**Kick-off: driverless pallet mover**

Mid-size warehouses want single pallets moved at floor level between storage lanes and packing lines. Their aisles are too tight for a forklift. We will build a low driverless fork truck that picks a pallet off the floor by itself and carries it to its place.

**Targets**
- Payload 1,000 kg, carried at 1 m/s or more.
- Closed pallets, T-11 (JIS Z 0601): 1,100 x 1,100 x 150 mm. Openings lie 25 to 125 mm above the floor. Windows in the bottom deck lie 90 to 370 mm from the pallet's middle, both ways.
- EUR pallets (EN 13698-1): 800 x 1,200 mm, entered from the 800 mm side. The entry is 100 mm high and lies 72 to 300 mm each side of the middle. Sites rarely mix the two kinds, so a changeover by hand is acceptable.
- From standing at the pallet to ready to drive off: 75 s at most.
- With a pallet aboard: at most 1,800 mm long and 1,350 mm wide. The truck itself: at most 950 mm high.
- Empty mass at most 450 kg, for goods lifts.
- Indoor, dry, level concrete, with a twist of up to 4 mm per metre. It must keep its grip there.
- One 8-hour shift per charge on 48 V, driving about a quarter of the time.
- People walk around it: ISO 3691-4, with detection all round and stop buttons at the front and both sides.
- If its battery dies, a technician with hand tools and a portable supply must be able to lower the load and push the truck away.

**Business**
- 200 a year, at a middle price: cost matters, but downtime matters more.
- We are a sheet-metal and welding shop with small machine tools. A complete welded base doesn't fit our mill, and there is no budget for press tools.

## Design

## What a closed pallet allows

The bottom boards decide the layout. Nothing that enters a T-11 pallet may touch the floor except through its windows, and the opening is only 100 mm high. The length limit also puts the pallet over the base, so the base has to get under it.

| Choice | Option | At the brief's limits | Result |
|---|---|---|---|
| Carrying | Counterbalanced truck | 700 mm is left behind an 1,100 mm pallet: 1,000 x 0.55 / 0.35 = 1,570 kg of truck | Over 450 kg |
| Entry | Forks on 75 mm rollers | Climbing a 25 mm board takes 2.8 times the roller's load as push | Shoves light pallets away |
| Lifting | Extended forks lifted from the base | The load lies 0.80 m beyond the rear casters: 7.9 kN m. All 345 kg at the cabinet's face would hold 4.6 kN m | Tips |
| Lifting | Forks that hang on entry, then stand on their own legs | The load goes straight to the floor | Chosen |
| Base | Two legs | The middle runner hangs free over 642 mm | Rejected |
| Base | Two legs and a middle prong | All three runners are carried | Chosen |

The cycle is: forks out, legs down, pallet up, drive under it while the forks come home, set down, fold the legs. The slots between legs and prong are open to the floor, because the loaded fork legs stand in them.

## Fitting a fork into 100 mm

Each fork is 160 mm wide and 81 mm high when folded. Stowed, it hangs from 34 to 115 mm above the floor, 9 mm over the bottom boards and 10 mm under the top ones. For EUR pallets, its pins and levelling screws move to holes 25 mm lower, and it then hangs from 9 to 90 mm.

A plain swinging leg 300 mm long would walk its roller 174 mm along the floor under load. Half a scissor drops it straight: two 300 mm arms run from a nut to the roller, and two 150 mm links join their middles to the fork. The rollers stand 330 mm from the pallet's middle, inside the windows. The top rises to 330 mm (305 in the low setting), which lifts the pallet 205 mm, 30 mm over the 175 mm deck.

A right- and left-handed ball screw drives both nuts, so their forces largely cancel within it. The fork slides freely on the carriage's pins, so the payload stays off the rails. A closed pallet keeps the forks inside it while it travels.

At first contact with an open pallet, the arm bends by 2,634 N x 148 mm, shared by two arms 15 x 38 mm with a 16 mm hole. With the nut's thrust this is about 84 MPa in S355, for a centred load, and about 95 for a EUR pallet, which sits some 45 mm off the forks' middle.

## What each axis needs

| Axis | Need | Drive gives |
|---|---|---|
| Wheel, radius 75 mm | 1,345 kg at 0.02 rolling drag and 0.5 m/s²: 936 N, or 35 N m each | 750 W, 16:1: 36 N m rated, 107 peak |
| Reach | The base drives under standing forks. If it falls out of step, they roll on plain axles, friction 0.15 assumed: 1,074 kg x 9.81 x 0.15 x 14/36 = 610 N | 200 W, 25:1 and 2:1: 700 N rated, 2,000 peak |
| Lift, closed pallet | 537 kg x 9.81 x 4.1 = 22 kN at the nuts, before friction | 400 W, 25:1, 5 mm lead: 33.7 kN rated, 47 peak |
| Lift, open pallet | The legs start flatter: x 6.4 = 34 kN | Above rated for the first few millimetres |

The carriage runs on size 20 rails, one on each leg. Two 37 kg forks hanging about 0.7 m out put 74 x 9.81 x 0.7 / 0.095 / 2 = 2.7 kN on each block. The blocks are only 95 mm apart on rails about 610 mm apart, so driving one side would cock the carriage. A cross shaft therefore turns a gear on a rack at each side. The left rail guides. The right side floats 2 mm each way, as the legs spread under load.

## Keeping both drive wheels pressed down

Wheels fixed to a stiff frame on five casters would lose their load on a twisted floor. Each drive wheel instead shares a rocker with a front caster and takes 63% of what the rocker's pivot bears, so grip grows with payload.

The pivot rides in a sprung cradle. The 190 N/mm spring acts at 170 mm against the pivot's 125 mm, which gives 190 x 1.36² = 351 N/mm. The twist moves each side 2 mm, or 700 N. The lighter loaded wheel keeps an estimated 1,900 N. At a friction of 0.6 that is 1,140 N of grip, against the 468 N needed to drive off. Stopping at 2 m/s² asks (1,345 x 2 - 264) / 2 = 1,213 N each: the lighter wheel would slip, so the braking must be softened and the scanners' fields lengthened.

## Guarding people

A safety scanner looks out of each corner. Tip cushions cover the open end: stopping from 0.3 m/s takes 0.3²/4 + 0.3 x 0.03 = 31.5 mm, and they have 35 mm left after switching. The thin edge round the base, 5 mm proud, would have 2 mm. A pressure mat and edges guard the carriage where it closes on the cabinet, at 50 mm/s.

## Making 200 a year without press tools

| Pieces | Material | Process and what it asks |
|---|---|---|
| Base, suspension arms, carriage, forks | S355, mostly 4 to 12 mm | Laser-cut and welded; flat plates, bores that must line up reamed after welding |
| Cabinet, head, skirts, hood | DC01, mostly 2 mm | Laser-cut, bent or rolled |
| Leg tops, prong cover | S355, 3 mm | Laser-cut; the cover bent |
| Scissor arms, links | S355, 15 and 10 mm | Laser-cut, reamed |
| Rail seats | Steel-filled epoxy, 3 mm | Cast against a ground master |
| Racks, gears, rims | C45 | Milled; hobbed; turned |
| Pins, nut blocks | 42CrMo4 | Turned; milled |
| Nut guides, sleeves | Phosphor bronze | Milled; turned |
| Fork rollers; tyres | Acetal; TPU | Turned; moulded onto the rims |
| Console, dock panel | Acrylic | Laser-cut |

The base doesn't fit the mill, so the rails' seats are cast, not cut. Gear motors, casters, rails, ball screws, bearings, springs, scanners, servo drives and battery are bought.

## Cables, assembly and service

Cables reach the carriage by a drag chain of 75 mm radius in the prong, and each fork by a rolling loop. The frame is welded and coated, then the seats are cast. Rails, racks, wheel modules, casters, leg electronics, cabinet and covers follow. The carriage, with its forks pinned on, slides in from the open end; its cross shaft, chain, hood and end stops go on last.

To change a tyre, the leg cover, spring bolt and keeper come off, the pivot shaft is drawn, and the rocker lifts out.

## Check against the brief

| Target | Verdict |
|---|---|
| 1,000 kg at 1 m/s | Speed met: 1.2 m/s, brakes stop it in about 0.4 m on an even floor. Payload to be proved by load test |
| Closed pallet | Fits. To be tested: a floor error of 4 mm per metre moves the fork's tip about 5 mm, over half its clearance |
| EUR pallet | Fits, after a changeover by hand; the same floor error is to be tested here. The low forks clear the floor by 9 mm empty, about 5 mm loaded |
| 75 s | Met by calculation: 5 + 18 + 13 + 18 = 54 s, without pauses |
| Size | Met: 1,619 mm over stop knob and cushions, about 1,660 with a EUR pallet aboard; 1,200 wide, 852 high, all before the scanners move out |
| 450 kg | Met on estimate: 345 kg. The real mass may near 390 kg, so weigh the first one |
| Twisted floor | Grip missed in braking, by estimate: the lighter wheel would slip at 2 m/s². The braking must be softened and the scanners' fields lengthened, then the grip tested. An outer rear caster may have to bear 400 kg, which is all that the front casters' type is rated for, so all three rear casters are the 600 kg type |
| 8 hours | To be tested: 1,920 Wh gives 240 W on average, and electronics take about 120 W. Loaded driving adds 264 x 1.2 / 4 = 79 W; lifts, starts and losses must be worked out against the last 41 W |
| ISO 3691-4 | Not met while detection is missed; the rest to be tested |
| Detection all round | Missed: wedges 360 mm deep along the sides and 270 mm before the cabinet are unseen. A restart interlock covers them, but it sees nobody: before release, the corner scanners must stand out past the skin until they look along the walls, and the thin edge must run out round them, so that it still touches first. The width limit leaves 75 mm a side for both. The corners are still to be worked out: the middles of the scanners' optics lie 52 to 57 mm inside the skin, so brackets, covers, lights and edge all need new shapes there |
| Stop buttons | Met: front and both sides |
| Dead battery | Provided: a hexagon key winds each fork down in 36 turns, a lever frees the carriage, 24 V from outside frees the wheels. Push force to be tested. A pallet on the deck must first be wound up, and the base pushed out from under it: the key's torque for that is to be worked out |
| Middle price | Not costed: bought parts and shop hours are still to be priced |
| Little downtime | Not shown: repair times and wearing parts' lives are to be established |

The model doesn't have the changes required before release yet: its corner scanners don't stand out past the skin, its thin edge doesn't run out round them, and its stopping distances still assume 2 m/s².

Ramps are a weak spot. With its springs on their stops the front bumper clears the floor by about 9 mm, and the foot of a 2 degree slope needs about 11, so it would touch: the front edge must sit higher before any ramp is driven.

design.py (build123d, millimetres) builds the pieces and their assembly, and ends with product, the parts list, where each made piece names the folder of its shop programs. Its other words: bodies: what moves as one, the first standing still; joins: how the copies of a body hold; joints: a tree, each at 0 in the pose drawn; stops: copies that meet at the end of a range; loops: pins that close a linkage; couples: gears, screws, belts and cables; rolls: how it runs on the floor; springs: their two ends; cables: drawn only; order: each copy with the way it comes from, and how far; show: about six seconds of the product at work; along: threaded on before the wire is fixed; carries: the load of its use; yearly: how many are made in a year; spec: the ratings, loads, sizes and flows of such a product; drives: what moves each axis; tools: tool points with their payload. Part 1 of 6:

FILE: design.py
"""Autonomous pallet mover, 1,000 kg: an E-shaped base with a cabinet, and two forks that slide out of its slots and lift on folding legs."""

from math import acos, asin, atan, cos, degrees, hypot, pi, radians, sin, sqrt, tan

from build123d import *


# x runs along the forks from the cabinet's face; the robot drives cabinet first, so its left is -y.
SIDES = {"left": -1, "right": 1}
CLEAR = {3: 3.4, 4: 4.5, 5: 5.5, 6: 6.6, 8: 9, 10: 11}  # clearance holes, ISO 273
PITCH = {3: 0.5, 4: 0.7, 5: 0.8, 6: 1, 8: 1.25, 10: 1.5, 12: 1.75}
SINK = 2.24  # countersink over thread, ISO 10642
CLINCH = {4: (5.4, 7.9), 5: (6.4, 8.7)}  # self-clinching nuts: hole in the sheet, body
BEND_R, LEAD_IN = 3, 0.5
PIN_D, AXLE_D, BUSH_D, PIN_PLAY, PIN_PRESS, PIN_HEAD = 16, 14, 18, 0.05, 0.04, 3
END_PLAY, SET_HOLE, COVER_HOLE = 1, 6, 6.6  # on pins through weldments; round M5 screws of what is set, or rests on the frame

# Outside
LENGTH, HALF, DECK = 1535, 595, 175
FRONT_R, REAR_R = 100, 80
LEG_IN, PRONG = 321, 110
SKIN_T, TOP_T, SEAM = 2, 3, 1
HOOD_END, SLOT_TOP, FRONT_SLOT, REAR_SLOT = 182, 88, 155, 1395
SLOT_CHEEK = (25, 49, 92)  # depth, foot and top of the plate that ends the front slot
LIGHT_Z, LIGHT_H, LIGHT_RUN = 144, 10, 22
SKIRT_SCREWS = [(x, z) for x in (195, 675) for z in (56, 157)]
TIP_SCREWS = [(390, z) for z in (100, 157)]
WINDOW_END, WINDOW_HALF = 840, 48

# Frame
BASE_TOP, BASE_T = 45, 6
WALL_TOP = DECK - TOP_T
WALL_T, BEAM_T, RIB_T, BULKHEAD_T, PRONG_T, CASTER_T = 8, 6, 5, 8, 4, 10
SEAT_T = 3  # the rail's seat on each leg wall
WALL_IN = LEG_IN + SEAT_T
LEG_INSIDE, BEAM_IN, WALL_END = WALL_IN + WALL_T, HALF - SKIN_T - BEAM_T, LENGTH - SKIN_T
FRONT_X, FRONT_HALF, BEAM_END, LEG_END_Y = 3, 430, 1385, 440
SLOT_WALL_X, SLOT_WALL_Y = 1492, 490  # the rear slot runs on across the leg's tip, and this wall closes it
BEAM_WINDOWS, BEAM_WINDOW = (275, 690, 900, 1100), (130, 70, 25)
FLOOR_UNDER = WALL_TOP - BASE_T
LEG_RIBS, ROCKER_RIBS, TROUGH_RIBS, PRONG_RIBS = (175, 1215), (380, 790), (400, 820), (1020, 1215)
RIB_WAY, RIB_WINDOW_AT, RIB_WINDOW = (385, 144), (505, 108), (114, 84, 27)  # the cable way and the lightening window of the leg ribs
WALL_WAY, FLOOR_WAY, PRONG_WAY_Z = (85, 105), (85, 365), 76
PRONG_END, PRONG_LIP = 1522, 146
PRONG_END_SCREWS = (-45, -15, 15, 45)
TROUGH_RIB_SCREWS = (-78, 78)
PRONG_SCREWS = [*((PRONG_END, y) for y in PRONG_END_SCREWS), *((TROUGH_RIBS[0], y) for y in TROUGH_RIB_SCREWS)]
TROUGH_FLOOR, TROUGH_END, PRONG_WINDOWS, PRONG_PLAY = 144, 922, (280, 515, 715, 928, 1117), 2
BUMPER_Z, BUMPER_T, BUMPER_PROUD, RIM_T = 21, 15, 5, 3  # the edge switches within 3 mm
# Deep safety cushions on all five tips: each switches within 5 mm and gives 35 more before it is solid
TIP_DEEP, TIP_CARRIER, TIP_ACCESS, EDGE_WAY = 65, 3, 10, 6
TIP_X, TIP_BUMPER, LEG_TIP_Y = PRONG_END + BEAM_T / 2, (170, 30), 421  # on the legs and the prong they lie at shoe height, under the scanners' plane
TIP_Z, TIP_BUMPER_SCREWS, BUMPER_MIDDLE = BUMPER_Z + TIP_BUMPER[1] / 2, [(-55, 0), (55, 0)], (BUMPER_Z + BASE_TOP - BASE_T) / 2
BUMPER_WAY, BUMPER_LINK_X, PRONG_WAY_X = (135, 485), 1440, 1480

# Corner scanners: the middle of each diagonal wall, and its way out. The slots' ends leave each front one a view of 210 degrees, each rear one 226.
SCANNER_WALLS = ((76, 521, -1), (1464, 524, 1))
SIDE_WING, CABINET_WING, SCANNER_OUT, SCANNER_D, SCANNER_FOOT = 94, 103, 27, 44, BASE_TOP + 1.5
SCANNER_BOX, SCANNER_H, SCANNER_BACK, SCANNER_PLUG_Z = 80, 95, -25, 125  # the case of a type 3 scanner, under the hood
SCANNER_SHELF, BRACKET_TOP, BRACKET_FOOT = SLOT_TOP + 4, 124, (28, 48)
SCANNER_SCREWS = [(-17, v) for v in (-28, 28)]
BRACKET_SCREWS = [(-38, v) for v in (-25, 25)]

# Cabinet
CAB_HALF, CAB_TOP, CAB_DEEP, SHOULDER = 445, 590, 160, 50
CAB_FOOT, CAB_SCREWS = 400, [(x, s * 415) for x in (28, 134) for s in (-1, 1)]
PANEL_Z, PANEL, PANEL_CUT, GLASS = 509, (204, 150), (192, 138), (154, 87)
PANEL_DEEP, PANEL_SCREWS = 32, [(u, v) for u in (-37.5, 37.5) for v in (-37.5, 37.5)]  # VESA 75
CONSOLE = (158, 149, 423)  # half width at the top and at the bottom, lower edge
DOCK = (158, 174, 178)  # half width at the top and at the bottom, upper edge
DOCK_Z, DOCK_WINDOW, DOCK_SCREWS = 138, (104, 56), [(35, -35), (35, 35)]
BUTTON_HOLE = 22.3  # IEC 60947-5-1
BUTTONS, STOP_AT = [(s * 128, z) for s in (-1, 1) for z in (458, 509)], (-130, 559)
SIDE_STOP, STOP_WINDOW, CUP_DEEP, CUP_T = (82, 241), (56, 60), 25, 1.5
STRIP, STRIP_T, STRIP_SCREWS, STRIP_Z = (340, 25), 5, (-150, -30, 30, 150), 360
DOOR_Z, BUZZER_AT = 367, (35, -3)  # the door opens above the carriage; the buzzer on its board
FAN_AT, FAN, FAN_SCREWS = (-300, 470), 80, [(u, v) for u in (-35.75, 35.75) for v in (-35.75, 35.75)]
SERVICE_SOCKET, RELEASE_BUTTON, HANDLE_D, HANDLE_PROUD = (222, 455), (222, 505), 36, 22  # in the door
BATTERY_GRIPS = (-150, 150)
BATTERY, BATTERY_X, BATTERY_SCREWS = (135, 500, 190), 80, [(u, v) for u in (-35, 35) for v in (-263, 263)]
PLATE_X, PLATE_T, PLATE, PLATE_Z = 44, 2, (790, 170), 475
POSTS = [(y, z) for y in (-383, 383) for z in (402, 548)]
BOARD, BOARD_T, BOARD_Y, STANDOFF = (110, 84), 1.6, -105, 10
BOARD_HOLES = [(u, v) for u in (-50, 50) for v in (-37, 37)]
BOARD_PLUGS = {"fan": (-36, 35), "button 2": (-24, 35), "button 1": (-10, 35), "head light": (6, 35), "button 3": (20, 35), "button 4": (34, 35),
               "computer": (-30, -35), "battery": (-10, -35), "supply": (32, -35)}
# Cased units: width, height, depth, sockets across and in depth at each end
UNITS = {"Computer": (140, 110, 55, 4, 1), "Network switch": (44, 110, 80, 2, 3), "Safety controller": (80, 110, 84, 4, 3), "Converter": (56, 110, 66, 2, 2),
         "Main breaker": (56, 80, 66, 2, 2), "Contactor": (52, 70, 60, 2, 2), "Bus block": (52, 100, 46, 2, 2),
         "Wheel drive": (100, 140, 40, 4, 1), "Axis drive": (100, 64, 30, 4, 1), "Junction box": (76, 64, 30, 4, 1), "Power distributor": (52, 64, 64, 2, 2)}
UNIT_Z, EAR, SOCKET, SOCKET_PITCH = 480, 7, 8, 18
CABINET_UNITS = [("Computer", -300), ("Network switch", -195), ("Safety controller", 10), ("Converter", 92), ("Main breaker", 160),
                 ("Contactor", 222), ("Contactor", 282), ("Bus block", 344)]

# Head
HEAD_SEAM, HEAD_TOP, HEAD_FRONT = 742, 802, 6
HEAD_FOOT_HALF, HEAD_TOP_HALF, HEAD_TOP_REAR = 91, 60, 142
NOTCH_Z, NOTCH = 665, 58
HEAD_LEAN = atan((HEAD_FOOT_HALF - HEAD_TOP_HALF) / (HEAD_TOP - CAB_TOP))
HEAD_RAKE = atan((CAB_DEEP - HEAD_TOP_REAR) / (HEAD_TOP - CAB_TOP))
HEAD_PROFILE = [(HEAD_FRONT, CAB_TOP), (HEAD_FRONT, NOTCH_Z - NOTCH), (HEAD_FRONT + NOTCH, NOTCH_Z), (HEAD_FRONT, NOTCH_Z + NOTCH), (HEAD_FRONT, HEAD_SEAM)]
WELD_GAP, HEAD_FOOT_T, SHELF_Z, SHELF_T = 0.1, 6, 735, 3
HEAD_SCREWS, HEAD_WAY_X = [(x, y) for x in (30, 136) for y in (-66, 66)], 95
VENTS, VENT_X, VENT_PITCH, VENT_Z, VENT = 8, 32, 11, 773, (36, 5)
CAP_SCREWS = [(129, -30), (129, 30)]
NAV_X, NAV_BOX, NAV_D, NAV_CAP_D, NAV_SEAM, NAV_TOP = 67, 106, 78, 102, 777, 852
NAV_SCREWS = [(u, v) for u in (12, 42) for v in (-35, 35)]
LIDAR, LIDAR_BODY, LIDAR_DOME, BRACKET_T, BRACKET_HALF = 65, 36, 23, 3, 76
LIDAR_SCREWS = [(u, v) for u in (-18, 18) for v in (-24, 24)]
SLOPE_SCREWS, LIP_SCREWS, LIP_Z = [(u, v) for u in (-11, 2) for v in (-69, 69)], (-69, -30, 30, 69), 598
LIDAR_WAY = (48, -54)  # up the overhang from the apex, and across

# Wheels
AXLE_X, WHEEL_Y, WHEEL_D, WHEEL_W, TYRE_T, WHEEL_RATIO = 690, 517, 150, 50, 8, 16
TYRE_KEY = (20, 2)  # a band round the rim keeps the tyre from creeping sideways
AXLE_Z = WHEEL_D / 2
WHEEL_WINDOW = (164, 248)
# Each swing arm is a rocker, with the drive wheel behind its pivot and the front caster ahead of it. The wheel takes 63% of what the pivot bears,
# so its grip grows with the payload. The pivots lie ahead of the centre of mass even while the forks stand on their own legs.
PIVOT_X, PIVOT_Z, SWING_Y, SWING_T, TUBE_D, TUBE_WALL, TUBE_GAP, PIVOT_BUSH = 545, 88, 483, 12, 32, 7.5, 1.5, 17
# Each rocker's shaft rides in a cradle, a trailing arm on a second shaft, which a preloaded die spring presses down: on a twisted floor both wheels keep their load.
# The ends of the rocker's shaft run in slots of the leg's walls, which stop the cradle both ways. The empty robot stands on the lower stops, so its forks keep their height.
CRADLE_X, CRADLE_YS, CRADLE_ENDS, CRADLE_TRAVEL, CRADLE_ROOM, STOP_SLOT = 420, (359, 560), (27, 19), 7, 4, 17
CRADLE_ARM, CRADLE_FOOT = PIVOT_X - CRADLE_X, PIVOT_Z - CRADLE_ENDS[0]
CRADLE_SWING = degrees(asin(CRADLE_TRAVEL / CRADLE_ARM))
SPRING_X, SPRING_D, SPRING_BORE, SPRING_FREE, SPRING_RATE, SPRING_PLAY = 590, 40, 20, 89, 190, 0.5  # die spring ISO 10243, heavy load
SPRING_BOLT, BOLT_HEAD, BOLT_THREAD = (16, 100), (24, 11, 8), (12, 18)  # shoulder screw ISO 7379; its length sets the preload
SPRING_SEAT, SPRING_POCKET, SPRING_WAY, SPRING_CAP_T, SPRING_SPIGOT, ANCHOR_W = (90, 46), 3, 22, 6, 5, 36
SPRING_Y, SPRING_FOOT, SPRING_TOP = CRADLE_YS[1], CRADLE_FOOT - SPRING_POCKET, BASE_TOP + SPRING_BOLT[1] - SPRING_CAP_T
# To change a tyre: leg cover off, spring bolt out, keeper off (in the fork's slot), the rocker's shaft drawn outward by its puller thread, and the rocker lifts out.
BUSH_FLANGE, PIVOT_TAIL, PULLER = (24, 1), 10, (6, 12, 16)  # the puller thread's size, its depth and its drill's
KEEPER_BITE, KEEPER_PLAY, KEEPER_GAP, KEEPER_SCREWS = 3, 0.3, 0.6, [(-35, 0), (35, 0)]
KEEPER = (CRADLE_ARM - PIN_D + 2 * (KEEPER_BITE - KEEPER_GAP), 25, 5)  # it lies between a leg's two shafts, with an end in the notch of each
KEEPER_X, KEEPER_Z, PIVOT_L = CRADLE_X + CRADLE_ARM / 2, PIVOT_Z + CRADLE_TRAVEL / 2, BEAM_IN + BEAM_T - WALL_IN - END_PLAY
SWING_W, SWING_NECK, SWING_BACK, SWING_ARCH, TONGUE, TONGUE_H = 68, 146, 154, 114, 800, 18
STOP_UNDERS, STOP_NOTCH, NOTCH_FLOOR = (74, 78), 40, 65  # the arm's lower edge over the notch of each rocker rib
STOP_RADII = [hypot(abs(x - PIVOT_X) + RIB_T / 2, PIVOT_Z - NOTCH_FLOOR) for x in ROCKER_RIBS]
# 3 degrees each way put the wheel 16 mm off the casters' line; the foot or crest of a 2 degree slope asks 9.
BUMP, DROOP = (degrees(asin((PIVOT_Z - NOTCH_FLOOR) / r) - asin((PIVOT_Z - z) / r)) for r, z in zip(STOP_RADII, STOP_UNDERS))
FLANGE_D, NOSE_D, NOSE, HUB_D, HUB_PILOT, WEB_T = 118, 90, 73, 63, 31.5, 10  # size 90 wheel reducer, whose nose lies inside the wheel; hub to ISO 9409-1-50-7-M6
FLANGE_SCREWS = [(54.5 * cos(radians(a + 22.5)), 54.5 * sin(radians(a + 22.5))) for a in range(0, 360, 45)]
HUB_DOWEL, *HUB_SCREWS = [(25 * cos(radians(a)), 25 * sin(radians(a))) for a in range(0, 360, 45)]
HUB_SEAT, DOWEL_D, DOWEL_L = 4, 6, 16  # the rim is centred on the hub's 63 h8
DOWEL_PRESS, DOWEL_PLAY = 0.02, 0.1  # the dowel is pressed flush into the rim, and its nose slips into the hub's 6 H7
CASTER_XS, CASTER_Y, CASTER_H, CASTER_D, CASTER_TRAIL, CASTER_HOLE = (275, 1325), 455, 112, 75, 26, 170
CASTER_TOP, ROCKER_PLATE, CASTER_SCREWS = 6, 110, [(u, v) for u in (-40, 40) for v in (-40, 40)]
# An outer rear caster may have to bear 400 kg, so all three at the rear have wider wheels and wider plates than the front ones
CASTER_TREAD, REAR_CASTER_TREAD, CASTER_EDGE, REAR_CASTER_SCREWS = 30, 45, 10, [(u, v) for u in (-40, 40) for v in (-60, 60)]
WHEEL_DRIVE_AT, LEG_BOX_AT = (1120, 450), (915, 390)

# Servo gear motors: frame, then the lengths of encoder, brake, motor and reducer behind the mounting face
WHEEL_MOTOR, LIFT_MOTOR, REACH_MOTOR = (80, 22, 30, 82, 8), (60, 25, 35, 80, 80), (60, 25, 35, 60, 80)
OUT_D, OUT_L, PILOT_D, KEY_W, KEY_TOP, KEYWAY_TOP = 14, 44, 40, 5, 9, 9.3  # key DIN 6885 5 x 5
REDUCER_SCREWS = [(26 * cos(radians(a)), 26 * sin(radians(a))) for a in (45, 135, 225, 315)]
LIFT_RATIO, REACH_RATIO = 25, 25

# Reach
REACH = 1170
RAIL_Z, RAIL_W, RAIL_H, RAIL_START = 132, 20, 17.5, 165  # size 20 profile rail
RAIL_SCREWS = [178 + 60 * k for k in range(23)]
BLOCK_XS, BLOCK_L, BLOCK_W, BLOCK_H, BLOCK_UNDER = (205, 300), 78, 44, 30, 4.6
# After welding and coating, a ground master that spans both legs is set in the frame, and steel-filled epoxy is injected between it and the bared walls.
# The seats take up 2 mm of bow and lean each way, and copy the master's faces and shoulders within 0.03; the left blocks' beds are cast on the carriage likewise.
# Neither weldment fits the mill, so its seats are cast and not cut
SEAT_FOOT, SEAT_LEDGE, BED = 116, 3, (52, 44, 2)
# The left rail guides the carriage. The right side only carries: it slides 2 mm each way on sleeves, as the legs spread under load.
SLEEVE_D, SLEEVE_FLANGE = 10, (14, 4)
BLOCK_SCREWS = [(u, v) for u in (-18, 18) for v in (-16, 16)]
RAIL_END = BLOCK_XS[1] + BLOCK_L / 2 + REACH
PAD_T, END_STOP = 4, (20, 44, 15)
END_STOP_X, END_STOP_SCREWS = RAIL_END + PAD_T + END_STOP[0] / 2, (-4, 14)
MODULE, GEAR_TEETH, PINION_TEETH, BACKLASH = 2, 40, 20, 0.15
RACK, RACK_START, RACK_END = 16, 170, 1516
RACK_SCREWS, RACK_SCREW_Z = [200 + 140 * k for k in range(10)], WALL_TOP - 10.5
SHAFT_X, SHAFT_D, SHAFT_Z = 226, 20, WALL_TOP - MODULE + MODULE * GEAR_TEETH / 2
GEAR_FACE, GEAR_L, GEAR_HUB, GEAR_PIN, GEAR_PIN_AT = 12, 28, 36, 6, 20
PINION_FACE, PINION_L, PINION_HUB, PINION_SCREW_AT = 14, 26, 30, 20
RACK_GEAR_Y, DRIVE_GEAR_Y = LEG_IN - 4, 153
SHAFT_PINS = (GEAR_PIN_AT - RACK_GEAR_Y, DRIVE_GEAR_Y + GEAR_PIN_AT, RACK_GEAR_Y - GEAR_PIN_AT)
MESH = radians(45)
REACH_AXIS = (SHAFT_X + MODULE * (GEAR_TEETH + PINION_TEETH) / 2 * cos(MESH), SHAFT_Z + MODULE * (GEAR_TEETH + PINION_TEETH) / 2 * sin(MESH))
PINION_TURN = degrees(MESH) + 180 + degrees(MESH) % (360 / GEAR_TEETH) * GEAR_TEETH / PINION_TEETH + 2.5 * 360 / PINION_TEETH  # its set screw looks up
PILLOW_Y, PILLOW_H, PILLOW_SCREWS, SHELF = 266, 28, (-40, 40), (100, 45, 8)  # pillow block KP004
PILLOW_L, PILLOW_TOP, PILLOW_FOOT = 100, 55, 9
CARRIAGE_X, CARRIAGE_TOP, CARRIAGE_T, SIDE_T = 330, 345, 8, 10
SIDE_OUT = LEG_IN - BLOCK_H - BED[2]
SIDE_START, SIDE_FOOT, SIDE_END, SIDE_STEP = 173, 85, 390, 268
HOME_BUFFER = (12, 40, BLOCK_XS[0] - BLOCK_L / 2 - CAB_DEEP)
SLEEVE_L, CARRIAGE_BACK = SIDE_T + 2 * BED[2], CARRIAGE_X + CARRIAGE_T
PORTAL_Z, APRON_Z, LUG_IN, LUG_END, PLATE_WAY = 180, 24, 117, 370, (161, 140)
CARRIAGE_UNITS, CARRIAGE_UNIT_Z = [("Axis drive", -70), ("Axis drive", 70), ("Axis drive", 215), ("Junction box", -228), ("Power distributor", -155)], 264
HOOD_Y, HOOD_X, HOOD_FOOT, HOOD_SCREWS, HOOD_SCREW_Z = 276, SIDE_START, DECK + 4, (-180, 40, 230), 329
HOOD_HALF, HOOD_LIP, HOOD_END_FOOT = LEG_IN - 1, 25, 240  # its front runs on past the bearings and the gear guards
# All that closes on the cabinet is pressure-sensitive: a mat over the hood's whole front and an edge on each side below it; they switch within 3 mm and give 3 more
HOOD_EDGE_T, HOOD_WAY = 10, (-255, 330)
LEVER_Y, LEVER_T, LEVER_SLOT = -95, 6, (60, 26)
GUARD_T, GUARD_ROOM, GUARD_SCREWS = 1.5, 4, (-12, 12)
REACH_SWITCHES, REACH_SWITCH_Z, SWITCH_GAP = (195, 1465), 114, 1.5  # each sees a rail block's underside at its end of the travel
SWITCH_D, SWITCH_L, SWITCH_NUT, SWITCH_FACE = 12, 30, (17, 4), LEG_IN - BLOCK_UNDER + SWITCH_GAP
CHAIN, CHAIN_LOOP_X, CHAIN_R, CHAIN_PITCH, CHAIN_END = (80, 15), 256, 75, 50, (260, 290)  # a cross bar on every third link; the loop stands round the cross shaft and the motor
# At full reach three links still lie flat ahead of the fixed bracket, which sits under the prong's cover.
CHAIN_FIXED_X, CHAIN_BRACKET = CHAIN_LOOP_X + REACH // 2 + CHAIN_PITCH, 26
CHAIN_Z, CHAIN_BAR = TROUGH_FLOOR + SKIN_T + CHAIN[1] / 2, 2.5
CHAIN_SHELF, CHAIN_SHELF_T, CHAIN_SHELF_Z = (CHAIN_LOOP_X, 296), 4, CHAIN_Z + 2 * CHAIN_R - CHAIN[1] / 2
CHEEK_IN, CHEEK = 135, (239, 208, CHAIN_SHELF_Z - CHAIN_SHELF_T)  # front edge, foot, top
CHAIN_SCREWS, CHAIN_END_SCREWS = ([(x, y) for y in (-30, 30)] for x in (CHAIN_FIXED_X + CHAIN_BRACKET / 2, sum(CHAIN_END) / 2))
CHAIN_SHELF_SCREWS = [(x, CHEEK_IN + SIDE_T / 2) for x in (264, 288)]

# Forks
# As set here they take the closed 1100 x 1100 x 150 pallet (T-11, JIS Z 0601), whose openings lie 25 to 125 above the floor.
# Stowed, a fork hangs on the carriage from 34 to 115 above the floor; so it travels, and so it runs in over the bottom boards.
# Its two legs then reach the floor through the bottom deck's windows, taken as 90 to 370 from the pallet's middle, and the whole fork rises.
# For open pallets (EN 13698-1, entry 100 high) the float pins and heel screws go in their lower holes: the fork then hangs from 9 to 90, and its lift is limited to 305.
LOW_SETTING = 25
FORK_Y, FORK_HALF, FORK_ROOT, FORK_TIP, FORK_T = 203, 80, 430, LENGTH - TIP_DEEP, 5
FORK_SHUT, FORK_RAISED, FORK_TOP = 81, 330, 120  # from the top down to the rollers' tread: folded, raised and as it stands
FORK_STOWED, PALLET_X, FOOT_OUT = 115, LENGTH - 550, 330
FEET, BOSS = (PALLET_X - FOOT_OUT, PALLET_X + FOOT_OUT), (30, 15)  # the rollers, plumb under the links' fixed pins, and the bosses round these
HEADROOM, SCREW_D, LEAD = 31, 25, 5  # from the screw's axis up to the top plate; a fork's own heights are measured from that axis
SCREW_Z, STOWED_Z = FORK_TOP - FORK_T - HEADROOM, FORK_STOWED - FORK_T - HEADROOM
BAR_IN, BAR_T, BAR_UNDER, BAR_TAPER, NOSE_UNDER = 66, 8, -39, 1360, -17
POST_X, POST_TOP, POST_WIDTHS = CARRIAGE_BACK + 2, CARRIAGE_TOP - SCREW_Z, (56, 32)  # each bar ends in a slotted post, 2 clear of the carriage all round
FLOAT_X, FLOAT_Z, FLOAT_PIN_D, FLOAT_PIN_L, TOMMY_D = CARRIAGE_X + 25, CARRIAGE_TOP - 22, 12, 20, 3
FLOAT = (FORK_STOWED - FORK_TOP, FORK_RAISED + 5 - FORK_TOP)
HEEL_X, HEEL_Z, HEEL_T, HEEL_LEAN, HEEL_SCREW = CARRIAGE_BACK + 5, 65, 12, 8, 25  # two set screws bear on the leaning heels and level the stowed fork
HEEL_V, HEEL_FOOT = BAR_IN - HEEL_T / 2, -30
TIP_EDGE, TIP_EDGE_MOUTH, TIP_EDGE_SCREWS, TIP_EDGE_WAY = 144, 100, [(-48, -5), (48, -5)], (25, -8)
ARM, ARM_T, ARM_RS, INNER_ARM = 300, 15, (15, 19, 13), 42.5  # a leg is half a scissor: two arms from the nut to the roller, two links from their middle to the fork
LINK_T, LINK_W, OUTER_ARM = 10, 30, 56
BOSS_IN = OUTER_ARM + LINK_T / 2 + END_PLAY
BRACES, BRACE_DROP, BRACE = (185, 255), 7, (30, 6)
ROLLER_D, ROLLER_BORE, ROLLER_W = 36, AXLE_D + 0.3, 2 * (INNER_ARM - END_PLAY) - ARM_T  # the bore is a 9/16 inch reamer's
RISE = {top: top - FORK_T - HEADROOM - ROLLER_D / 2 for top in (FORK_SHUT, FORK_TOP, FORK_RAISED)}
SPAN = {top: sqrt(ARM**2 - rise**2) for top, rise in RISE.items()}
ARM_ANGLE = asin(RISE[FORK_TOP] / ARM)
LIFT = (SPAN[FORK_TOP] - SPAN[FORK_SHUT], SPAN[FORK_TOP] - SPAN[FORK_RAISED])  # the nuts' travel
NUT_D, NUT_FLANGE, NUT_FLATS, NUT_FLANGE_T, NUT_L = 40, 62, 48, 10, 41  # ball nut 25 x 5, DIN 69051 form B
NUT_HOLES = [(25.5 * cos(radians(a)), 25.5 * sin(radians(a))) for a in (45, 135, 225, 315, 0, 180)]
NUT_SCREWS = NUT_HOLES[:4]
NUT_BLOCK, NUT_PIN_AT, NUT_PIN_D, NUT_PIN_DEEP = (68, 53, 44), 9, 14, 13
# Two greased bronze guides under the top plate run in grooves of each nut block. They take what a roller's drag puts on it, up or down (600 N raised: 1.4 MPa), off the ball nut.
GROOVE_Z, GROOVE_W, GROOVE_DEEP, GUIDE_PLAY, GUIDE_GAP = 21, 6, 5, 0.1, 0.2
GUIDE_X, GUIDE_L, GUIDE_FOOT = 199, 224, (35, 47)  # its middle from the leg's foot, and its own foot from the fork's middle
GUIDE_TIP, GUIDE_SCREWS = NUT_BLOCK[0] / 2 - GROOVE_DEEP + GUIDE_GAP, [(u, sum(GUIDE_FOOT) / 2) for u in (-90, 0, 90)]
TONGUE_ZS = [GROOVE_Z + s * (GROOVE_W - GUIDE_PLAY) / 2 for s in (-1, 1)]
# Collars on the screw stop the nuts, so a stall's force stays in the screw; their friction holds it to 14 kN at the peak torque, on a pin that shears at 26.
COLLAR_D, COLLAR_L, COLLAR_SEAT, MIDDLE_D = 45, 14, 20, 36
COLLAR_AT = SPAN[FORK_RAISED] - NUT_PIN_AT - NUT_BLOCK[2] / 2  # from a foot to its collar's face
MIDDLE_HALF = FOOT_OUT - SPAN[FORK_SHUT] + NUT_PIN_AT - NUT_BLOCK[2] / 2 - NUT_FLANGE_T
# One two-way thrust bearing at the tip locates the screw: a load 100 off centre asks 6.5 kN of it, 10 on an open pallet. The root runs in a bush, and an Oldham coupling keeps side loads off the reducer.
HANGER_X, HANGER, HANGER_SCREW_V, HANGER_BORE = 678, (44, 49, 15), 13, 23
BEARING_X, BEARING_BLOCK_T, BEARING, JOURNAL_D, NECK_D, LOCK_NUT = 1352, 12, (60, 25), 15, 16, (25, 8)  # ZKLF 1560
BEARING_SCREWS = [(23 * cos(radians(a)), 23 * sin(radians(a))) for a in (30, 150, 270)]
SCREW_START, SCREW_END = 612, BEARING_X + BEARING[1] + LOCK_NUT[1] + 3
# Without power a fork is wound down by an 8 mm hexagon key through its nose (36 turns, 15 N m at most) while its brake's lever is held over; the dead drive shorts the motor, which checks the fall.
CRANK_KEY, CRANK_DEEP, CRANK_WAY, LIFT_LEVER = 8, 8, 12, 60
MOTOR_PLATE_X, MOTOR_PLATE, MOTOR_SCREW_V = 565, (106, 59, 12), 42
COUPLING_X, COUPLING_D, COUPLING_L, COUPLING_HUB = 585, 38, 52, 20
KEY_X, KEY_L = SCREW_START + 2, 22
LIFT_SWITCHES, LIFT_SWITCH_V, SWITCH_SCREWS = (724, PALLET_X), 29, (-7, 7)  # set in their slots to 2 from the nut block at each end of its travel
CAMERA_X, CAMERA, CAMERA_SCREWS = FORK_TIP - 15, (26, 40, 24), (-12, 12)

# Headed pins, pressed into the arm or the boss so that they can't cock in the link's bush: pressed length, grip under the head, E-clip (DIN 6799)
CLIPS = {12: (23, 1.3), 9: (18.5, 1.1)}
PINS = {name: (held, held + LINK_T + 1.5 * END_PLAY, 12) for name, held in (("Arm pin", ARM_T), ("Foot pin", BOSS[1]))}
PIN_TAIL = 3.5
# Rods with a clip at each end: diameter, room between the clips, E-clip, length beyond that room at each end
RODS = {"Roller axle": (AXLE_D, 2 * INNER_ARM + ARM_T + END_PLAY, 9, PIN_TAIL)}

# Grommets: hole, wall, bore
GROMMETS = {"Shelf grommet": (14, SHELF_T, 8), "Floor grommet": (16, BASE_T, 8), "Bulkhead grommet": (42, BULKHEAD_T, 34), "Plate grommet": (30, CARRIAGE_T, 24),
            "Wall grommet": (70, WALL_T, 65), "Head grommet": (70, SKIN_T, 65)}
# Edge trims: the window's width, height and corner radius, and its wall
TRIMS = {"Rib trim": (88, 36, 14, RIB_T), "Floor trim": (114, 58, 22, BASE_T), "Trough trim": (84, 48, 22, BEAM_T), "Lidar trim": (19, 27, 3, SKIN_T)}
LIGHT_WAY = (NAV_X + NAV_BOX / 2 + 10, NAV_BOX / 2)

X, Y, Z = Vector(1, 0, 0), Vector(0, 1, 0), Vector(0, 0, 1)
UP = (Align.CENTER, Align.CENTER, Align.MIN)
DOWN = (Align.CENTER, Align.CENTER, Align.MAX)


# ---------------------------------------------------------------- sketch helpers

def outline(*corners):
    """A sketch through corners (x, y), or (x, y, radius)."""
    with BuildSketch(mode=Mode.PRIVATE) as sketch:
        Polygon(*[c[:2] for c in corners], align=None)
        for x, y, *radius in corners:
            if radius:
                fillet(sketch.vertices().sort_by_distance((x, y, 0))[0], radius[0])
    return sketch.sketch


def panel(x0, x1, y0, y1, radius=0):
    """A rectangle between its edges."""
    return outline(*[(x, y, radius) if radius else (x, y) for x, y in ((x0, y0), (x1, y0), (x1, y1), (x0, y1))])


def folded(path, t, radius=BEND_R):
    """The section of a bent sheet, t thick, on the left of path; a point's third number is its own inside radius."""
    points = [Vector(*p[:2]) for p in path]
    ways = [(b - a).normalized() for a, b in zip(points, points[1:])]
    near, far = [], []
    for p, given, a, b in zip(points, path, [ways[0], *ways], [*ways, ways[-1]]):
        q = p + Z.cross(a + b) * (t / (1 + a.dot(b)))
        r, turn = given[2] if len(given) > 2 else radius, a.cross(b).Z
        near.append((p.X, p.Y, r + t * (turn > 0)) if abs(turn) > 1e-6 else (p.X, p.Y))
        far.append((q.X, q.Y, r + t * (turn < 0)) if abs(turn) > 1e-6 else (q.X, q.Y))
    return outline(*near, *far[::-1])


def holes(points, d):
    """Round holes in the open sketch."""
    with Locations(*points):
        Circle(d / 2, mode=Mode.SUBTRACT)


def window(points, wide, high, radius):
    """Windows with round corners in the open sketch."""
    with Locations(*points):
        RectangleRounded(wide, high, radius, mode=Mode.SUBTRACT)


def bore(places, d, deep, point=False):
    """Holes in the open part, each along its place's -z; point: with the drill's cone."""
    with Locations(*places):
        Cylinder(d / 2, deep, align=DOWN, mode=Mode.SUBTRACT)
    if point:
        with Locations(*[p * Pos(0, 0, -deep) for p in places]):
            Cone(0, d / 2, d / 2 * tan(radians(31)), align=DOWN, mode=Mode.SUBTRACT)


def sink(places, screw, deep):
    """Countersunk clearance holes in the open part."""
    with Locations(*places):
        CounterSinkHole(CLEAR[screw] / 2, SINK * screw / 2, deep, 90)


def seat(place, d, deep):
    """A bored seat with its lead-in, in the open part."""
    with Locations(place):
        CounterSinkHole(d / 2, d / 2 + LEAD_IN, deep, 90)


def turned(*corners):
    """Revolves the half section through corners (radius, z) in the open part."""
    with BuildSketch(Plane.XZ) as section:
        add(outline(*corners))
    revolve(section.sketch, Axis.Z)


def ring(outer, inner, z0, z1, outside=0.5, inside=0.5):
    """The corners of a turned ring with chamfered edges."""
    ro, ri = outer / 2, inner / 2
    return [(ri + inside, z0), (ro - outside, z0), (ro, z0 + outside), (ro, z1 - outside), (ro - outside, z1), (ri + inside, z1), (ri, z1 - inside), (ri, z0 + inside)]


def gear_outline(teeth):
    """Involute teeth of 20 degrees, with a tooth on +x."""
    pitch = MODULE * teeth / 2
    base, root, tip = pitch * cos(radians(20)), pitch - 1.25 * MODULE, pitch + MODULE
    involute = lambda r: tan(acos(base / r)) - acos(base / r)
    half = lambda r: (pi * MODULE - BACKLASH) / (4 * pitch) + involute(pitch) - involute(max(r, base))
    polar = lambda r, a: (r * cos(a), r * sin(a))
    start = max(base, root + 0.2)
    radii = [start + (tip - start) * (k / 5) ** 1.5 for k in range(6)]
    with BuildSketch(mode=Mode.PRIVATE) as sketch:
        with BuildLine():
            for k in range(teeth):
                a, step = 2 * pi * k / teeth, 2 * pi / teeth
                for way in (-1, 1):
                    Line(polar(root, a + way * half(start)), polar(start, a + way * half(start)))
                    Spline(*[polar(r, a + way * half(r)) for r in radii])
                ThreePointArc(polar(tip, a - half(tip)), polar(tip, a), polar(tip, a + half(tip)))
                ThreePointArc(polar(root, a + half(start)), polar(root, a + step / 2), polar(root, a + step - half(start)))
        make_face()
    return sketch.sketch


# ---------------------------------------------------------------- placing

def at(point, axis=Z, across=None):
    """The place at point whose z is axis and whose x is across."""
    axis = Vector(axis)
    return Location(Plane(origin=point, z_dir=axis, x_dir=across or (Y if abs(axis.X) > 0.5 else X)))


def lengthwise(y):
    """For a plate sketched in x and z, with its middle at y."""
    return at((0, y, 0), -Y, X)


def crosswise(x, s=1):
    """For a plate sketched in y and z, with its middle at x; s = -1 turns it round to the left."""
    return at((x, 0, 0), X * s, Y * s)


def on(place, points, z=0.0, flip=False):
    """Places at points of the xy plane of place, z above it."""
    return [place * Pos(u, v, z) * Rot(180 * flip, 0, 0) for u, v in points]


def head_half(z):
    return HEAD_FOOT_HALF - (z - CAB_TOP) * tan(HEAD_LEAN)


def head_rear(z):
    return CAB_DEEP - (z - CAB_TOP) * tan(HEAD_RAKE)


def up_side(z):
    """The height z, measured up the head's leaning side."""
    return (z - CAB_TOP) / cos(HEAD_LEAN)


def head_side_place(s, inset):
    return at((0, s * HEAD_FOOT_HALF, CAB_TOP), (0, -cos(HEAD_LEAN), -s * sin(HEAD_LEAN)), X) * Pos(0, 0, s * inset)


def ears(name):
    return [(0, s * (UNITS[name][1] / 2 + EAR)) for s in (-1, 1)]


def sockets(name):
    """Where the sockets of a cased unit lie: across, and above its mounting face."""
    wide, high, deep, across, rows = UNITS[name]
    return [((i - (across - 1) / 2) * SOCKET_PITCH, deep - 11 - j * SOCKET_PITCH) for j in range(rows) for i in range(across)]


def spots(places, frame=Location()):
    """The x and y of places, as seen from frame."""
    return [tuple((frame.inverse() * p).position)[:2] for p in places]


HERE = Location()
SIGNS = list(SIDES.values())
SLOPE = at((HEAD_FRONT + NOTCH / 2, 0, NOTCH_Z - NOTCH / 2), (-1, 0, 1), (1, 0, 1))
OVERHANG = at((HEAD_FRONT + NOTCH, 0, NOTCH_Z), (-1, 0, -1), (-1, 0, 1))
SCANNERS = [at((x, s * y, 0), Z, (way, s, 0)) for s in SIGNS for x, y, way in SCANNER_WALLS]
BRACKETS = [f"{side.title()} {end} bracket" for side in SIDES for end in ("front", "rear")]
TIPS = [crosswise(TIP_X) * Pos(y, TIP_Z) for y in (-LEG_TIP_Y, LEG_TIP_Y, 0)]
FLOOR_WAYS = [*((BUMPER_WAY[0], s * BUMPER_WAY[1]) for s in SIGNS), (PRONG_WAY_X, 0)]
LEG_CASTERS, PRONG_CASTER = [Pos(x, s * y, 0) for s in SIGNS for x, y in zip(CASTER_XS, (SWING_Y, CASTER_Y))], Pos(CASTER_XS[1], 0, 0)
CASTERS = [*LEG_CASTERS, PRONG_CASTER]
FRONT_CASTERS, REAR_CASTERS = LEG_CASTERS[::2], [*LEG_CASTERS[1::2], PRONG_CASTER]
SPRINGS = [(SPRING_X, s * SPRING_Y) for s in SIGNS]
WHEEL_DRIVES = [at((WHEEL_DRIVE_AT[0], s * WHEEL_DRIVE_AT[1], BASE_TOP), Z, -Y) for s in SIGNS]
LEG_BOXES = [at((LEG_BOX_AT[0], s * LEG_BOX_AT[1], BASE_TOP), Z, -Y) for s in SIGNS]
IN_CABINET = [(name, at((PLATE_X + PLATE_T, y, UNIT_Z), X, Y)) for name, y in CABINET_UNITS]
ON_CARRIAGE = [(name, at((CARRIAGE_X, y, CARRIAGE_UNIT_Z), -X, -Y)) for name, y in CARRIAGE_UNITS]
IN_LEGS = [*(("Wheel drive", p) for p in WHEEL_DRIVES), *(("Junction box", p) for p in LEG_BOXES)]
STRIP_X = CAB_DEEP - SKIN_T - STRIP_T / 2
STRIPS = [*(at((STRIP_X, s * (CAB_HALF - SKIN_T - STRIP[1] / 2), STRIP_Z), X, Z) for s in SIGNS), at((STRIP_X, 0, CAB_TOP - SKIN_T - STRIP[1] / 2), X, Y)]
BACK_SCREWS = [p for strip in STRIPS for p in on(strip, [(u, 0) for u in STRIP_SCREWS], STRIP_T / 2 + SKIN_T)]
COVER_SCREWS, DOOR_SCREWS = ([p for p in BACK_SCREWS if (p.position.Z > DOOR_Z) == above] for above in (False, True))


def unit_screws(units):
    return [p for name, place in units for p in on(place, ears(name), 2)]


# ---------------------------------------------------------------- frame

def make_base_plate():
    half = [(0, HALF, FRONT_R), (LENGTH, HALF, REAR_R), (LENGTH, LEG_IN), (CAB_DEEP, LEG_IN), (CAB_DEEP, PRONG), (LENGTH, PRONG)]
    with BuildPart() as part:
        with BuildSketch():
            add(outline(*half, *[(x, -y, *r) for x, y, *r in half[::-1]]))
            holes(spots(CASTERS), CASTER_HOLE)
            window([(AXLE_X, s * (LEG_INSIDE + 1 + WHEEL_WINDOW[1] / 2)) for s in SIGNS], *WHEEL_WINDOW, 6)
            window([(x, 0) for x in PRONG_WINDOWS], 165, 170, 30)  # lightening
            holes(spots([p for place in SCANNERS for p in on(place, BRACKET_SCREWS)]), 6)
            holes(spots(unit_screws(IN_LEGS)), 4)
            holes(FLOOR_WAYS, GROMMETS["Floor grommet"][0])
            holes(SPRINGS, BOLT_THREAD[0] + SPRING_PLAY)
            with Locations(*[(x - BEAM_T, y) for x, y in spots(TIPS)]):
                Rectangle(TIP_DEEP, TIP_BUMPER[0] + SEAM, align=(Align.MIN, Align.CENTER), mode=Mode.SUBTRACT)
        extrude(amount=BASE_T)
    return part.part


def pivot_holes():
    """The hole for the cradle's shaft and the slot for the rocker's, in the open sketch."""
    holes([(CRADLE_X, PIVOT_Z)], PIN_D + 0.2)
    with Locations(Pos(CRADLE_X, PIVOT_Z) * Rot(0, 0, CRADLE_SWING / 2) * Pos(CRADLE_ARM, 0)):
        SlotOverall(PIN_D + CRADLE_TRAVEL, STOP_SLOT, 90, mode=Mode.SUBTRACT)


def make_leg_wall():
    start = FRONT_X + BEAM_T
    with BuildPart() as part:
        with BuildSketch():
            add(outline((start, BASE_TOP), (WALL_END, BASE_TOP), (WALL_END, WALL_TOP), (CAB_DEEP, WALL_TOP), (CAB_DEEP, FLOOR_UNDER), (start, FLOOR_UNDER)))
            holes([(x, RAIL_Z) for x in RAIL_SCREWS], 5)
            holes([(END_STOP_X, RAIL_Z + v) for v in END_STOP_SCREWS], 5)
            holes([(x, RACK_SCREW_Z) for x in RACK_SCREWS], SET_HOLE)  # the rack is set to its gear
            holes([(x, REACH_SWITCH_Z) for x in REACH_SWITCHES], SWITCH_D)
            pivot_holes()
            holes([(KEEPER_X + u, KEEPER_Z + v) for u, v in KEEPER_SCREWS], 8)
            holes([WALL_WAY], GROMMETS["Wall grommet"][0])
        extrude(amount=WALL_T / 2, both=True)
    return part.part


def make_outer_beam():
    with BuildPart() as part:
        with BuildSketch():
            add(panel(CAB_DEEP, BEAM_END, BASE_TOP, WALL_TOP))
            window([(x, (BASE_TOP + WALL_TOP) / 2) for x in BEAM_WINDOWS], *BEAM_WINDOW)
            holes(SKIRT_SCREWS, 5)
            pivot_holes()
        extrude(amount=BEAM_T / 2, both=True)
    return part.part


def make_leg_rib():
    with BuildPart() as part:
        with BuildSketch():
            add(panel(LEG_INSIDE, BEAM_IN, BASE_TOP, WALL_TOP))
            window([RIB_WAY], *TRIMS["Rib trim"][:3])
            window([RIB_WINDOW_AT], *RIB_WINDOW)
        extrude(amount=RIB_T / 2, both=True)
    return part.part

def make_rocker_rib():
    """The swing arm lies in its notch, and stops on the notch's floor."""
    with BuildPart() as part:
        with BuildSketch():
            add(panel(LEG_INSIDE, BEAM_IN, BASE_TOP, WALL_TOP))
            window([RIB_WAY], *TRIMS["Rib trim"][:3])
            add(panel(SWING_Y - STOP_NOTCH / 2, SWING_Y + STOP_NOTCH / 2, NOTCH_FLOOR, 2 * DECK, 8), mode=Mode.SUBTRACT)
        extrude(amount=RIB_T / 2, both=True)
    return part.part


def make_leg_end():
    with BuildPart() as part:
        with BuildSketch():
            add(panel(LEG_INSIDE, LEG_END_Y, SLOT_TOP, WALL_TOP))
            holes(TIP_SCREWS, 5)
        extrude(amount=BEAM_T / 2, both=True)
    return part.part


def make_slot_wall():
    """It stands behind the rear scanner's last ray, and carries the corner gusset."""
    with BuildPart() as part:
        with BuildSketch():
            add(panel(LEG_INSIDE, SLOT_WALL_Y, BASE_TOP, WALL_TOP - BEAM_T))
        extrude(amount=RIB_T / 2, both=True)
    return part.part


def make_tip_plate():
    with BuildPart() as part:
        with BuildSketch():
            Rectangle(*TIP_BUMPER)
            holes(TIP_BUMPER_SCREWS, 5)
            holes([(0, BUMPER_MIDDLE - TIP_Z)], EDGE_WAY)
        extrude(amount=-BEAM_T)
    return part.part


def caster_seat(y0, y1, long=120, screws=CASTER_SCREWS):
    with BuildPart() as part:
        with BuildSketch():
            add(panel(-long / 2, long / 2, y0, y1))
            holes(screws, 8)
        extrude(amount=CASTER_T)
    return part.part


def make_caster_plate():
    return caster_seat(LEG_INSIDE - CASTER_Y, BEAM_IN - CASTER_Y, screws=REAR_CASTER_SCREWS)


def make_rocker_plate():
    return caster_seat(-ROCKER_PLATE / 2, ROCKER_PLATE / 2, ROCKER_PLATE)


def make_prong_plate():
    return caster_seat(PRONG_T - PRONG, PRONG - PRONG_T, screws=REAR_CASTER_SCREWS)


def make_corner_gusset():
    tip = WALL_END - BEAM_T
    with BuildPart() as part:
        with BuildSketch():
            add(outline((BEAM_END - 60, BEAM_IN), (BEAM_END - 60, BEAM_IN - 15), (tip - 15, LEG_END_Y - 60), (tip, LEG_END_Y - 60), (tip, BEAM_IN, REAR_R - SKIN_T - BEAM_T)))
            holes(spots(on(SCANNERS[-1], BRACKET_SCREWS)), 16)
        extrude(amount=BEAM_T / 2, both=True)
    return part.part


def make_front_wall():
    wide, foot = DOCK_WINDOW[0] / 2 + 1, DOCK_Z - DOCK_WINDOW[1] / 2 - 1
    with BuildPart() as part:
        with BuildSketch():
            add(panel(-FRONT_HALF, FRONT_HALF, BASE_TOP, FLOOR_UNDER))
            add(panel(-wide, wide, foot, WALL_TOP), mode=Mode.SUBTRACT)
            window([(s * 190, WALL_WAY[1]) for s in SIGNS], 170, 64, 25)
        extrude(amount=BEAM_T / 2, both=True)
    return part.part


def make_bulkhead():
    with BuildPart() as part:
        with BuildSketch():
            add(panel(-WALL_IN, WALL_IN, BASE_TOP, FLOOR_UNDER))
            holes([(0, PRONG_WAY_Z)], GROMMETS["Bulkhead grommet"][0])
            window([(s * 190, WALL_WAY[1]) for s in SIGNS], 120, 70, 25)
        extrude(amount=BULKHEAD_T / 2, both=True)
    return part.part


def make_cabinet_floor():
    with BuildPart() as part:
        with BuildSketch():
            add(panel(FRONT_X, CAB_DEEP, 5 - CAB_HALF, CAB_HALF - 5, 3))
            window([(FLOOR_WAY[0], s * FLOOR_WAY[1]) for s in SIGNS], *TRIMS["Floor trim"][:3])
            window([(95, s * 150) for s in SIGNS], 80, 140, 20)
            holes(CAB_SCREWS, 6)
            holes([(BATTERY_X + u, v) for u, v in BATTERY_SCREWS], 6)
        extrude(amount=BASE_T)
        sink(on(HERE, DOCK_SCREWS, BASE_T), 5, BASE_T)
    return part.part


def make_prong_wall():
    with BuildPart() as part:
        with BuildSketch():
            add(panel(CAB_DEEP, LENGTH, BASE_TOP, WALL_TOP))
        extrude(amount=PRONG_T / 2, both=True)
    return part.part


def prong_rib_outline():
    wide = PRONG - PRONG_T
    half = [(wide, BASE_TOP), (wide, PRONG_LIP - 2), (wide - 11, PRONG_LIP - 2), (wide - 11, WALL_TOP)]
    return outline(*half, *[(-y, z) for y, z in half[::-1]])


def rib_taps(ys):
    """The holes in a rib's upper edge that take the cover's screws."""
    return [at((y, WALL_TOP, 0), Y) for y in ys]


def make_prong_rib():
    with BuildPart() as part:
        with BuildSketch():
            add(prong_rib_outline())
            window([(0, PRONG_WAY_Z)], *TRIMS["Trough trim"][:3])
        extrude(amount=BEAM_T / 2, both=True)
    return part.part


def make_prong_end():
    with BuildPart() as part:
        with BuildSketch():
            add(prong_rib_outline())
            add(panel(-TIP_BUMPER[0] / 2, TIP_BUMPER[0] / 2, BUMPER_Z, BUMPER_Z + TIP_BUMPER[1]))
            holes([(u, TIP_Z + v) for u, v in TIP_BUMPER_SCREWS], 5)
            holes([(0, BUMPER_MIDDLE)], EDGE_WAY)
        extrude(amount=BEAM_T / 2, both=True)
        bore(rib_taps(PRONG_END_SCREWS), 3, 8)
        bore(rib_taps(PRONG_END_SCREWS), 2.5, 10, point=True)
    return part.part


def make_trough_rib():
    with BuildPart() as part:
        with BuildSketch():
            add(prong_rib_outline())
            add(panel(-WINDOW_HALF - 8, WINDOW_HALF + 8, TROUGH_FLOOR, DECK), mode=Mode.SUBTRACT)
            window([(0, PRONG_WAY_Z)], *TRIMS["Trough trim"][:3])
        extrude(amount=BEAM_T / 2, both=True)
        bore(rib_taps(TROUGH_RIB_SCREWS), 3, 8)
        bore(rib_taps(TROUGH_RIB_SCREWS), 2.5, 10, point=True)
    return part.part


def round_the_leg(inset, t):
    """The section of a strip that runs from the middle of the front round the left leg, inset from the skin."""
    return folded([(inset, -SEAM), (inset, inset - HALF, FRONT_R - inset - t), (LENGTH - inset, inset - HALF, REAR_R - inset - t), (LENGTH - inset, -LEG_TIP_Y - TIP_BUMPER[0] / 2 - SEAM)], t)


def make_bumper_rim():
    with BuildPart() as part:
        extrude(round_the_leg(BUMPER_T - BUMPER_PROUD, RIM_T), (BASE_TOP - BASE_T - BUMPER_Z) / 2, both=True)
        bore([at((x, BUMPER_T - BUMPER_PROUD - HALF, 0), -Y) for x in (BUMPER_WAY[0], BUMPER_LINK_X)], EDGE_WAY, RIM_T)
    return part.part


def make_bumper():
    with BuildPart() as part:
        extrude(round_the_leg(-BUMPER_PROUD, BUMPER_T), (BASE_TOP - BASE_T - BUMPER_Z) / 2, both=True)
    return part.part


def cushion_holes(points):
    """Screw holes in the open cushion's carrier plate, and the way to them through its foam."""
    with Locations(*on(HERE, points, TIP_DEEP)):
        CounterBoreHole(CLEAR[5] / 2, TIP_ACCESS / 2, TIP_DEEP - TIP_CARRIER, TIP_DEEP)


def make_tip_bumper():
    with BuildPart() as part:
        Box(*TIP_BUMPER, TIP_DEEP, align=UP)
        fillet(part.edges().filter_by(Axis.X).group_by(Axis.Z)[-1], 8)
        cushion_holes(TIP_BUMPER_SCREWS)
    return part.part


# ---------------------------------------------------------------- covers of the base

def make_leg_top():
    notch = CAB_DEEP + 4  # it lifts off past the screw heads of the cabinet's back
    with BuildPart() as part:
        with BuildSketch():
            add(outline((0, CAB_HALF + SEAM), (notch, CAB_HALF + SEAM), (notch, LEG_IN), (LENGTH, LEG_IN), (LENGTH, HALF, REAR_R), (0, HALF, FRONT_R)))
        extrude(amount=TOP_T / 2, both=True)
    return part.part


def make_right_skirt():
    with BuildPart() as part:
        with BuildSketch(Plane.XY.offset(BASE_TOP + SEAM)):
            add(folded([(LENGTH, LEG_IN), (LENGTH, HALF, REAR_R - SKIN_T), (HOOD_END + SEAM, HALF)], SKIN_T))
        extrude(amount=WALL_TOP - BASE_TOP - SEAM)
        with Locations((LENGTH, HALF, 0)):
            Box(2 * (LENGTH - REAR_SLOT), 2 * HALF, SLOT_TOP, align=UP, mode=Mode.SUBTRACT)
        with Locations((LENGTH, HALF, LIGHT_Z)):
            Box(2 * (REAR_R + LIGHT_RUN), 2 * (REAR_R + LIGHT_RUN), LIGHT_H, mode=Mode.SUBTRACT)
        bore([at((x, HALF, z), Y) for x, z in SKIRT_SCREWS] + [at((LENGTH, y, z), X) for y, z in TIP_SCREWS], COVER_HOLE, SKIN_T)
    return part.part


def make_left_skirt():
    with BuildPart() as part:
        add(mirror(make_right_skirt(), Plane.XZ, mode=Mode.PRIVATE))
    return part.part


def make_right_hood():
    with BuildPart() as part:
        with BuildSketch(Plane.XY.offset(BASE_TOP + SEAM)):
            add(folded([(HOOD_END, HALF), (0, HALF, FRONT_R - SKIN_T), (0, CAB_HALF + SEAM)], SKIN_T))
        extrude(amount=WALL_TOP - BASE_TOP - SEAM)
        for reach, z0, z1 in ((FRONT_SLOT, 0, SLOT_TOP), (FRONT_R + LIGHT_RUN, LIGHT_Z - LIGHT_H / 2, LIGHT_Z + LIGHT_H / 2)):
            with Locations((0, HALF, z0)):
                Box(2 * reach, 2 * reach, z1 - z0, align=UP, mode=Mode.SUBTRACT)
    return part.part


def make_left_hood():
    with BuildPart() as part:
        add(mirror(make_right_hood(), Plane.XZ, mode=Mode.PRIVATE))
    return part.part


def make_slot_cheek():
    deep, foot, top = SLOT_CHEEK
    with BuildPart() as part:
        with BuildSketch():
            add(panel(HALF - SKIN_T - deep, HALF - SKIN_T, foot, top))
        extrude(amount=SKIN_T / 2, both=True)
    return part.part


def corner_light(radius):
    """A flexible light bar of T section, laid round a corner at the origin: its lens fills the slot, its back sticks on inside."""
    with BuildPart() as part:
        for inset, t, run, high in ((0, SKIN_T, LIGHT_RUN - 0.3, LIGHT_H - 0.6), (SKIN_T, 5, LIGHT_RUN + 4, LIGHT_H + 6)):
            extrude(folded([(inset, radius + run), (inset, inset, radius - inset - t), (radius + run, inset)], t), high / 2, both=True)
    return part.part


def make_front_light():
    return corner_light(FRONT_R)


def make_rear_light():
    return corner_light(REAR_R)


def make_prong_cover():
    wide = PRONG - PRONG_T - PRONG_PLAY
    with BuildPart() as part:
        with BuildSketch(Plane.YZ.offset(CAB_DEEP + 2)):
            add(folded([(wide, PRONG_LIP), (wide, DECK), (-wide, DECK), (-wide, PRONG_LIP)], TOP_T))
        extrude(amount=LENGTH - CAB_DEEP - 2)
        with BuildSketch(Plane.XY.offset(WALL_TOP)):
            add(panel(0, WINDOW_END, -WINDOW_HALF, WINDOW_HALF, 3))
        extrude(amount=TOP_T, mode=Mode.SUBTRACT)
        sink(on(HERE, PRONG_SCREWS, DECK), 3, TOP_T)
    return part.part


def make_chain_trough():
    wide = WINDOW_HALF + SKIN_T
    with BuildPart() as part:
        with BuildSketch(Plane.YZ.offset(CAB_DEEP + 2)):
            add(folded([(-wide, WALL_TOP), (-wide, TROUGH_FLOOR), (wide, TROUGH_FLOOR), (wide, WALL_TOP)], SKIN_T))
        extrude(amount=TROUGH_END - CAB_DEEP - 2)
        bore(on(HERE, CHAIN_SCREWS, TROUGH_FLOOR + SKIN_T), CLEAR[4], SKIN_T)
    return part.part
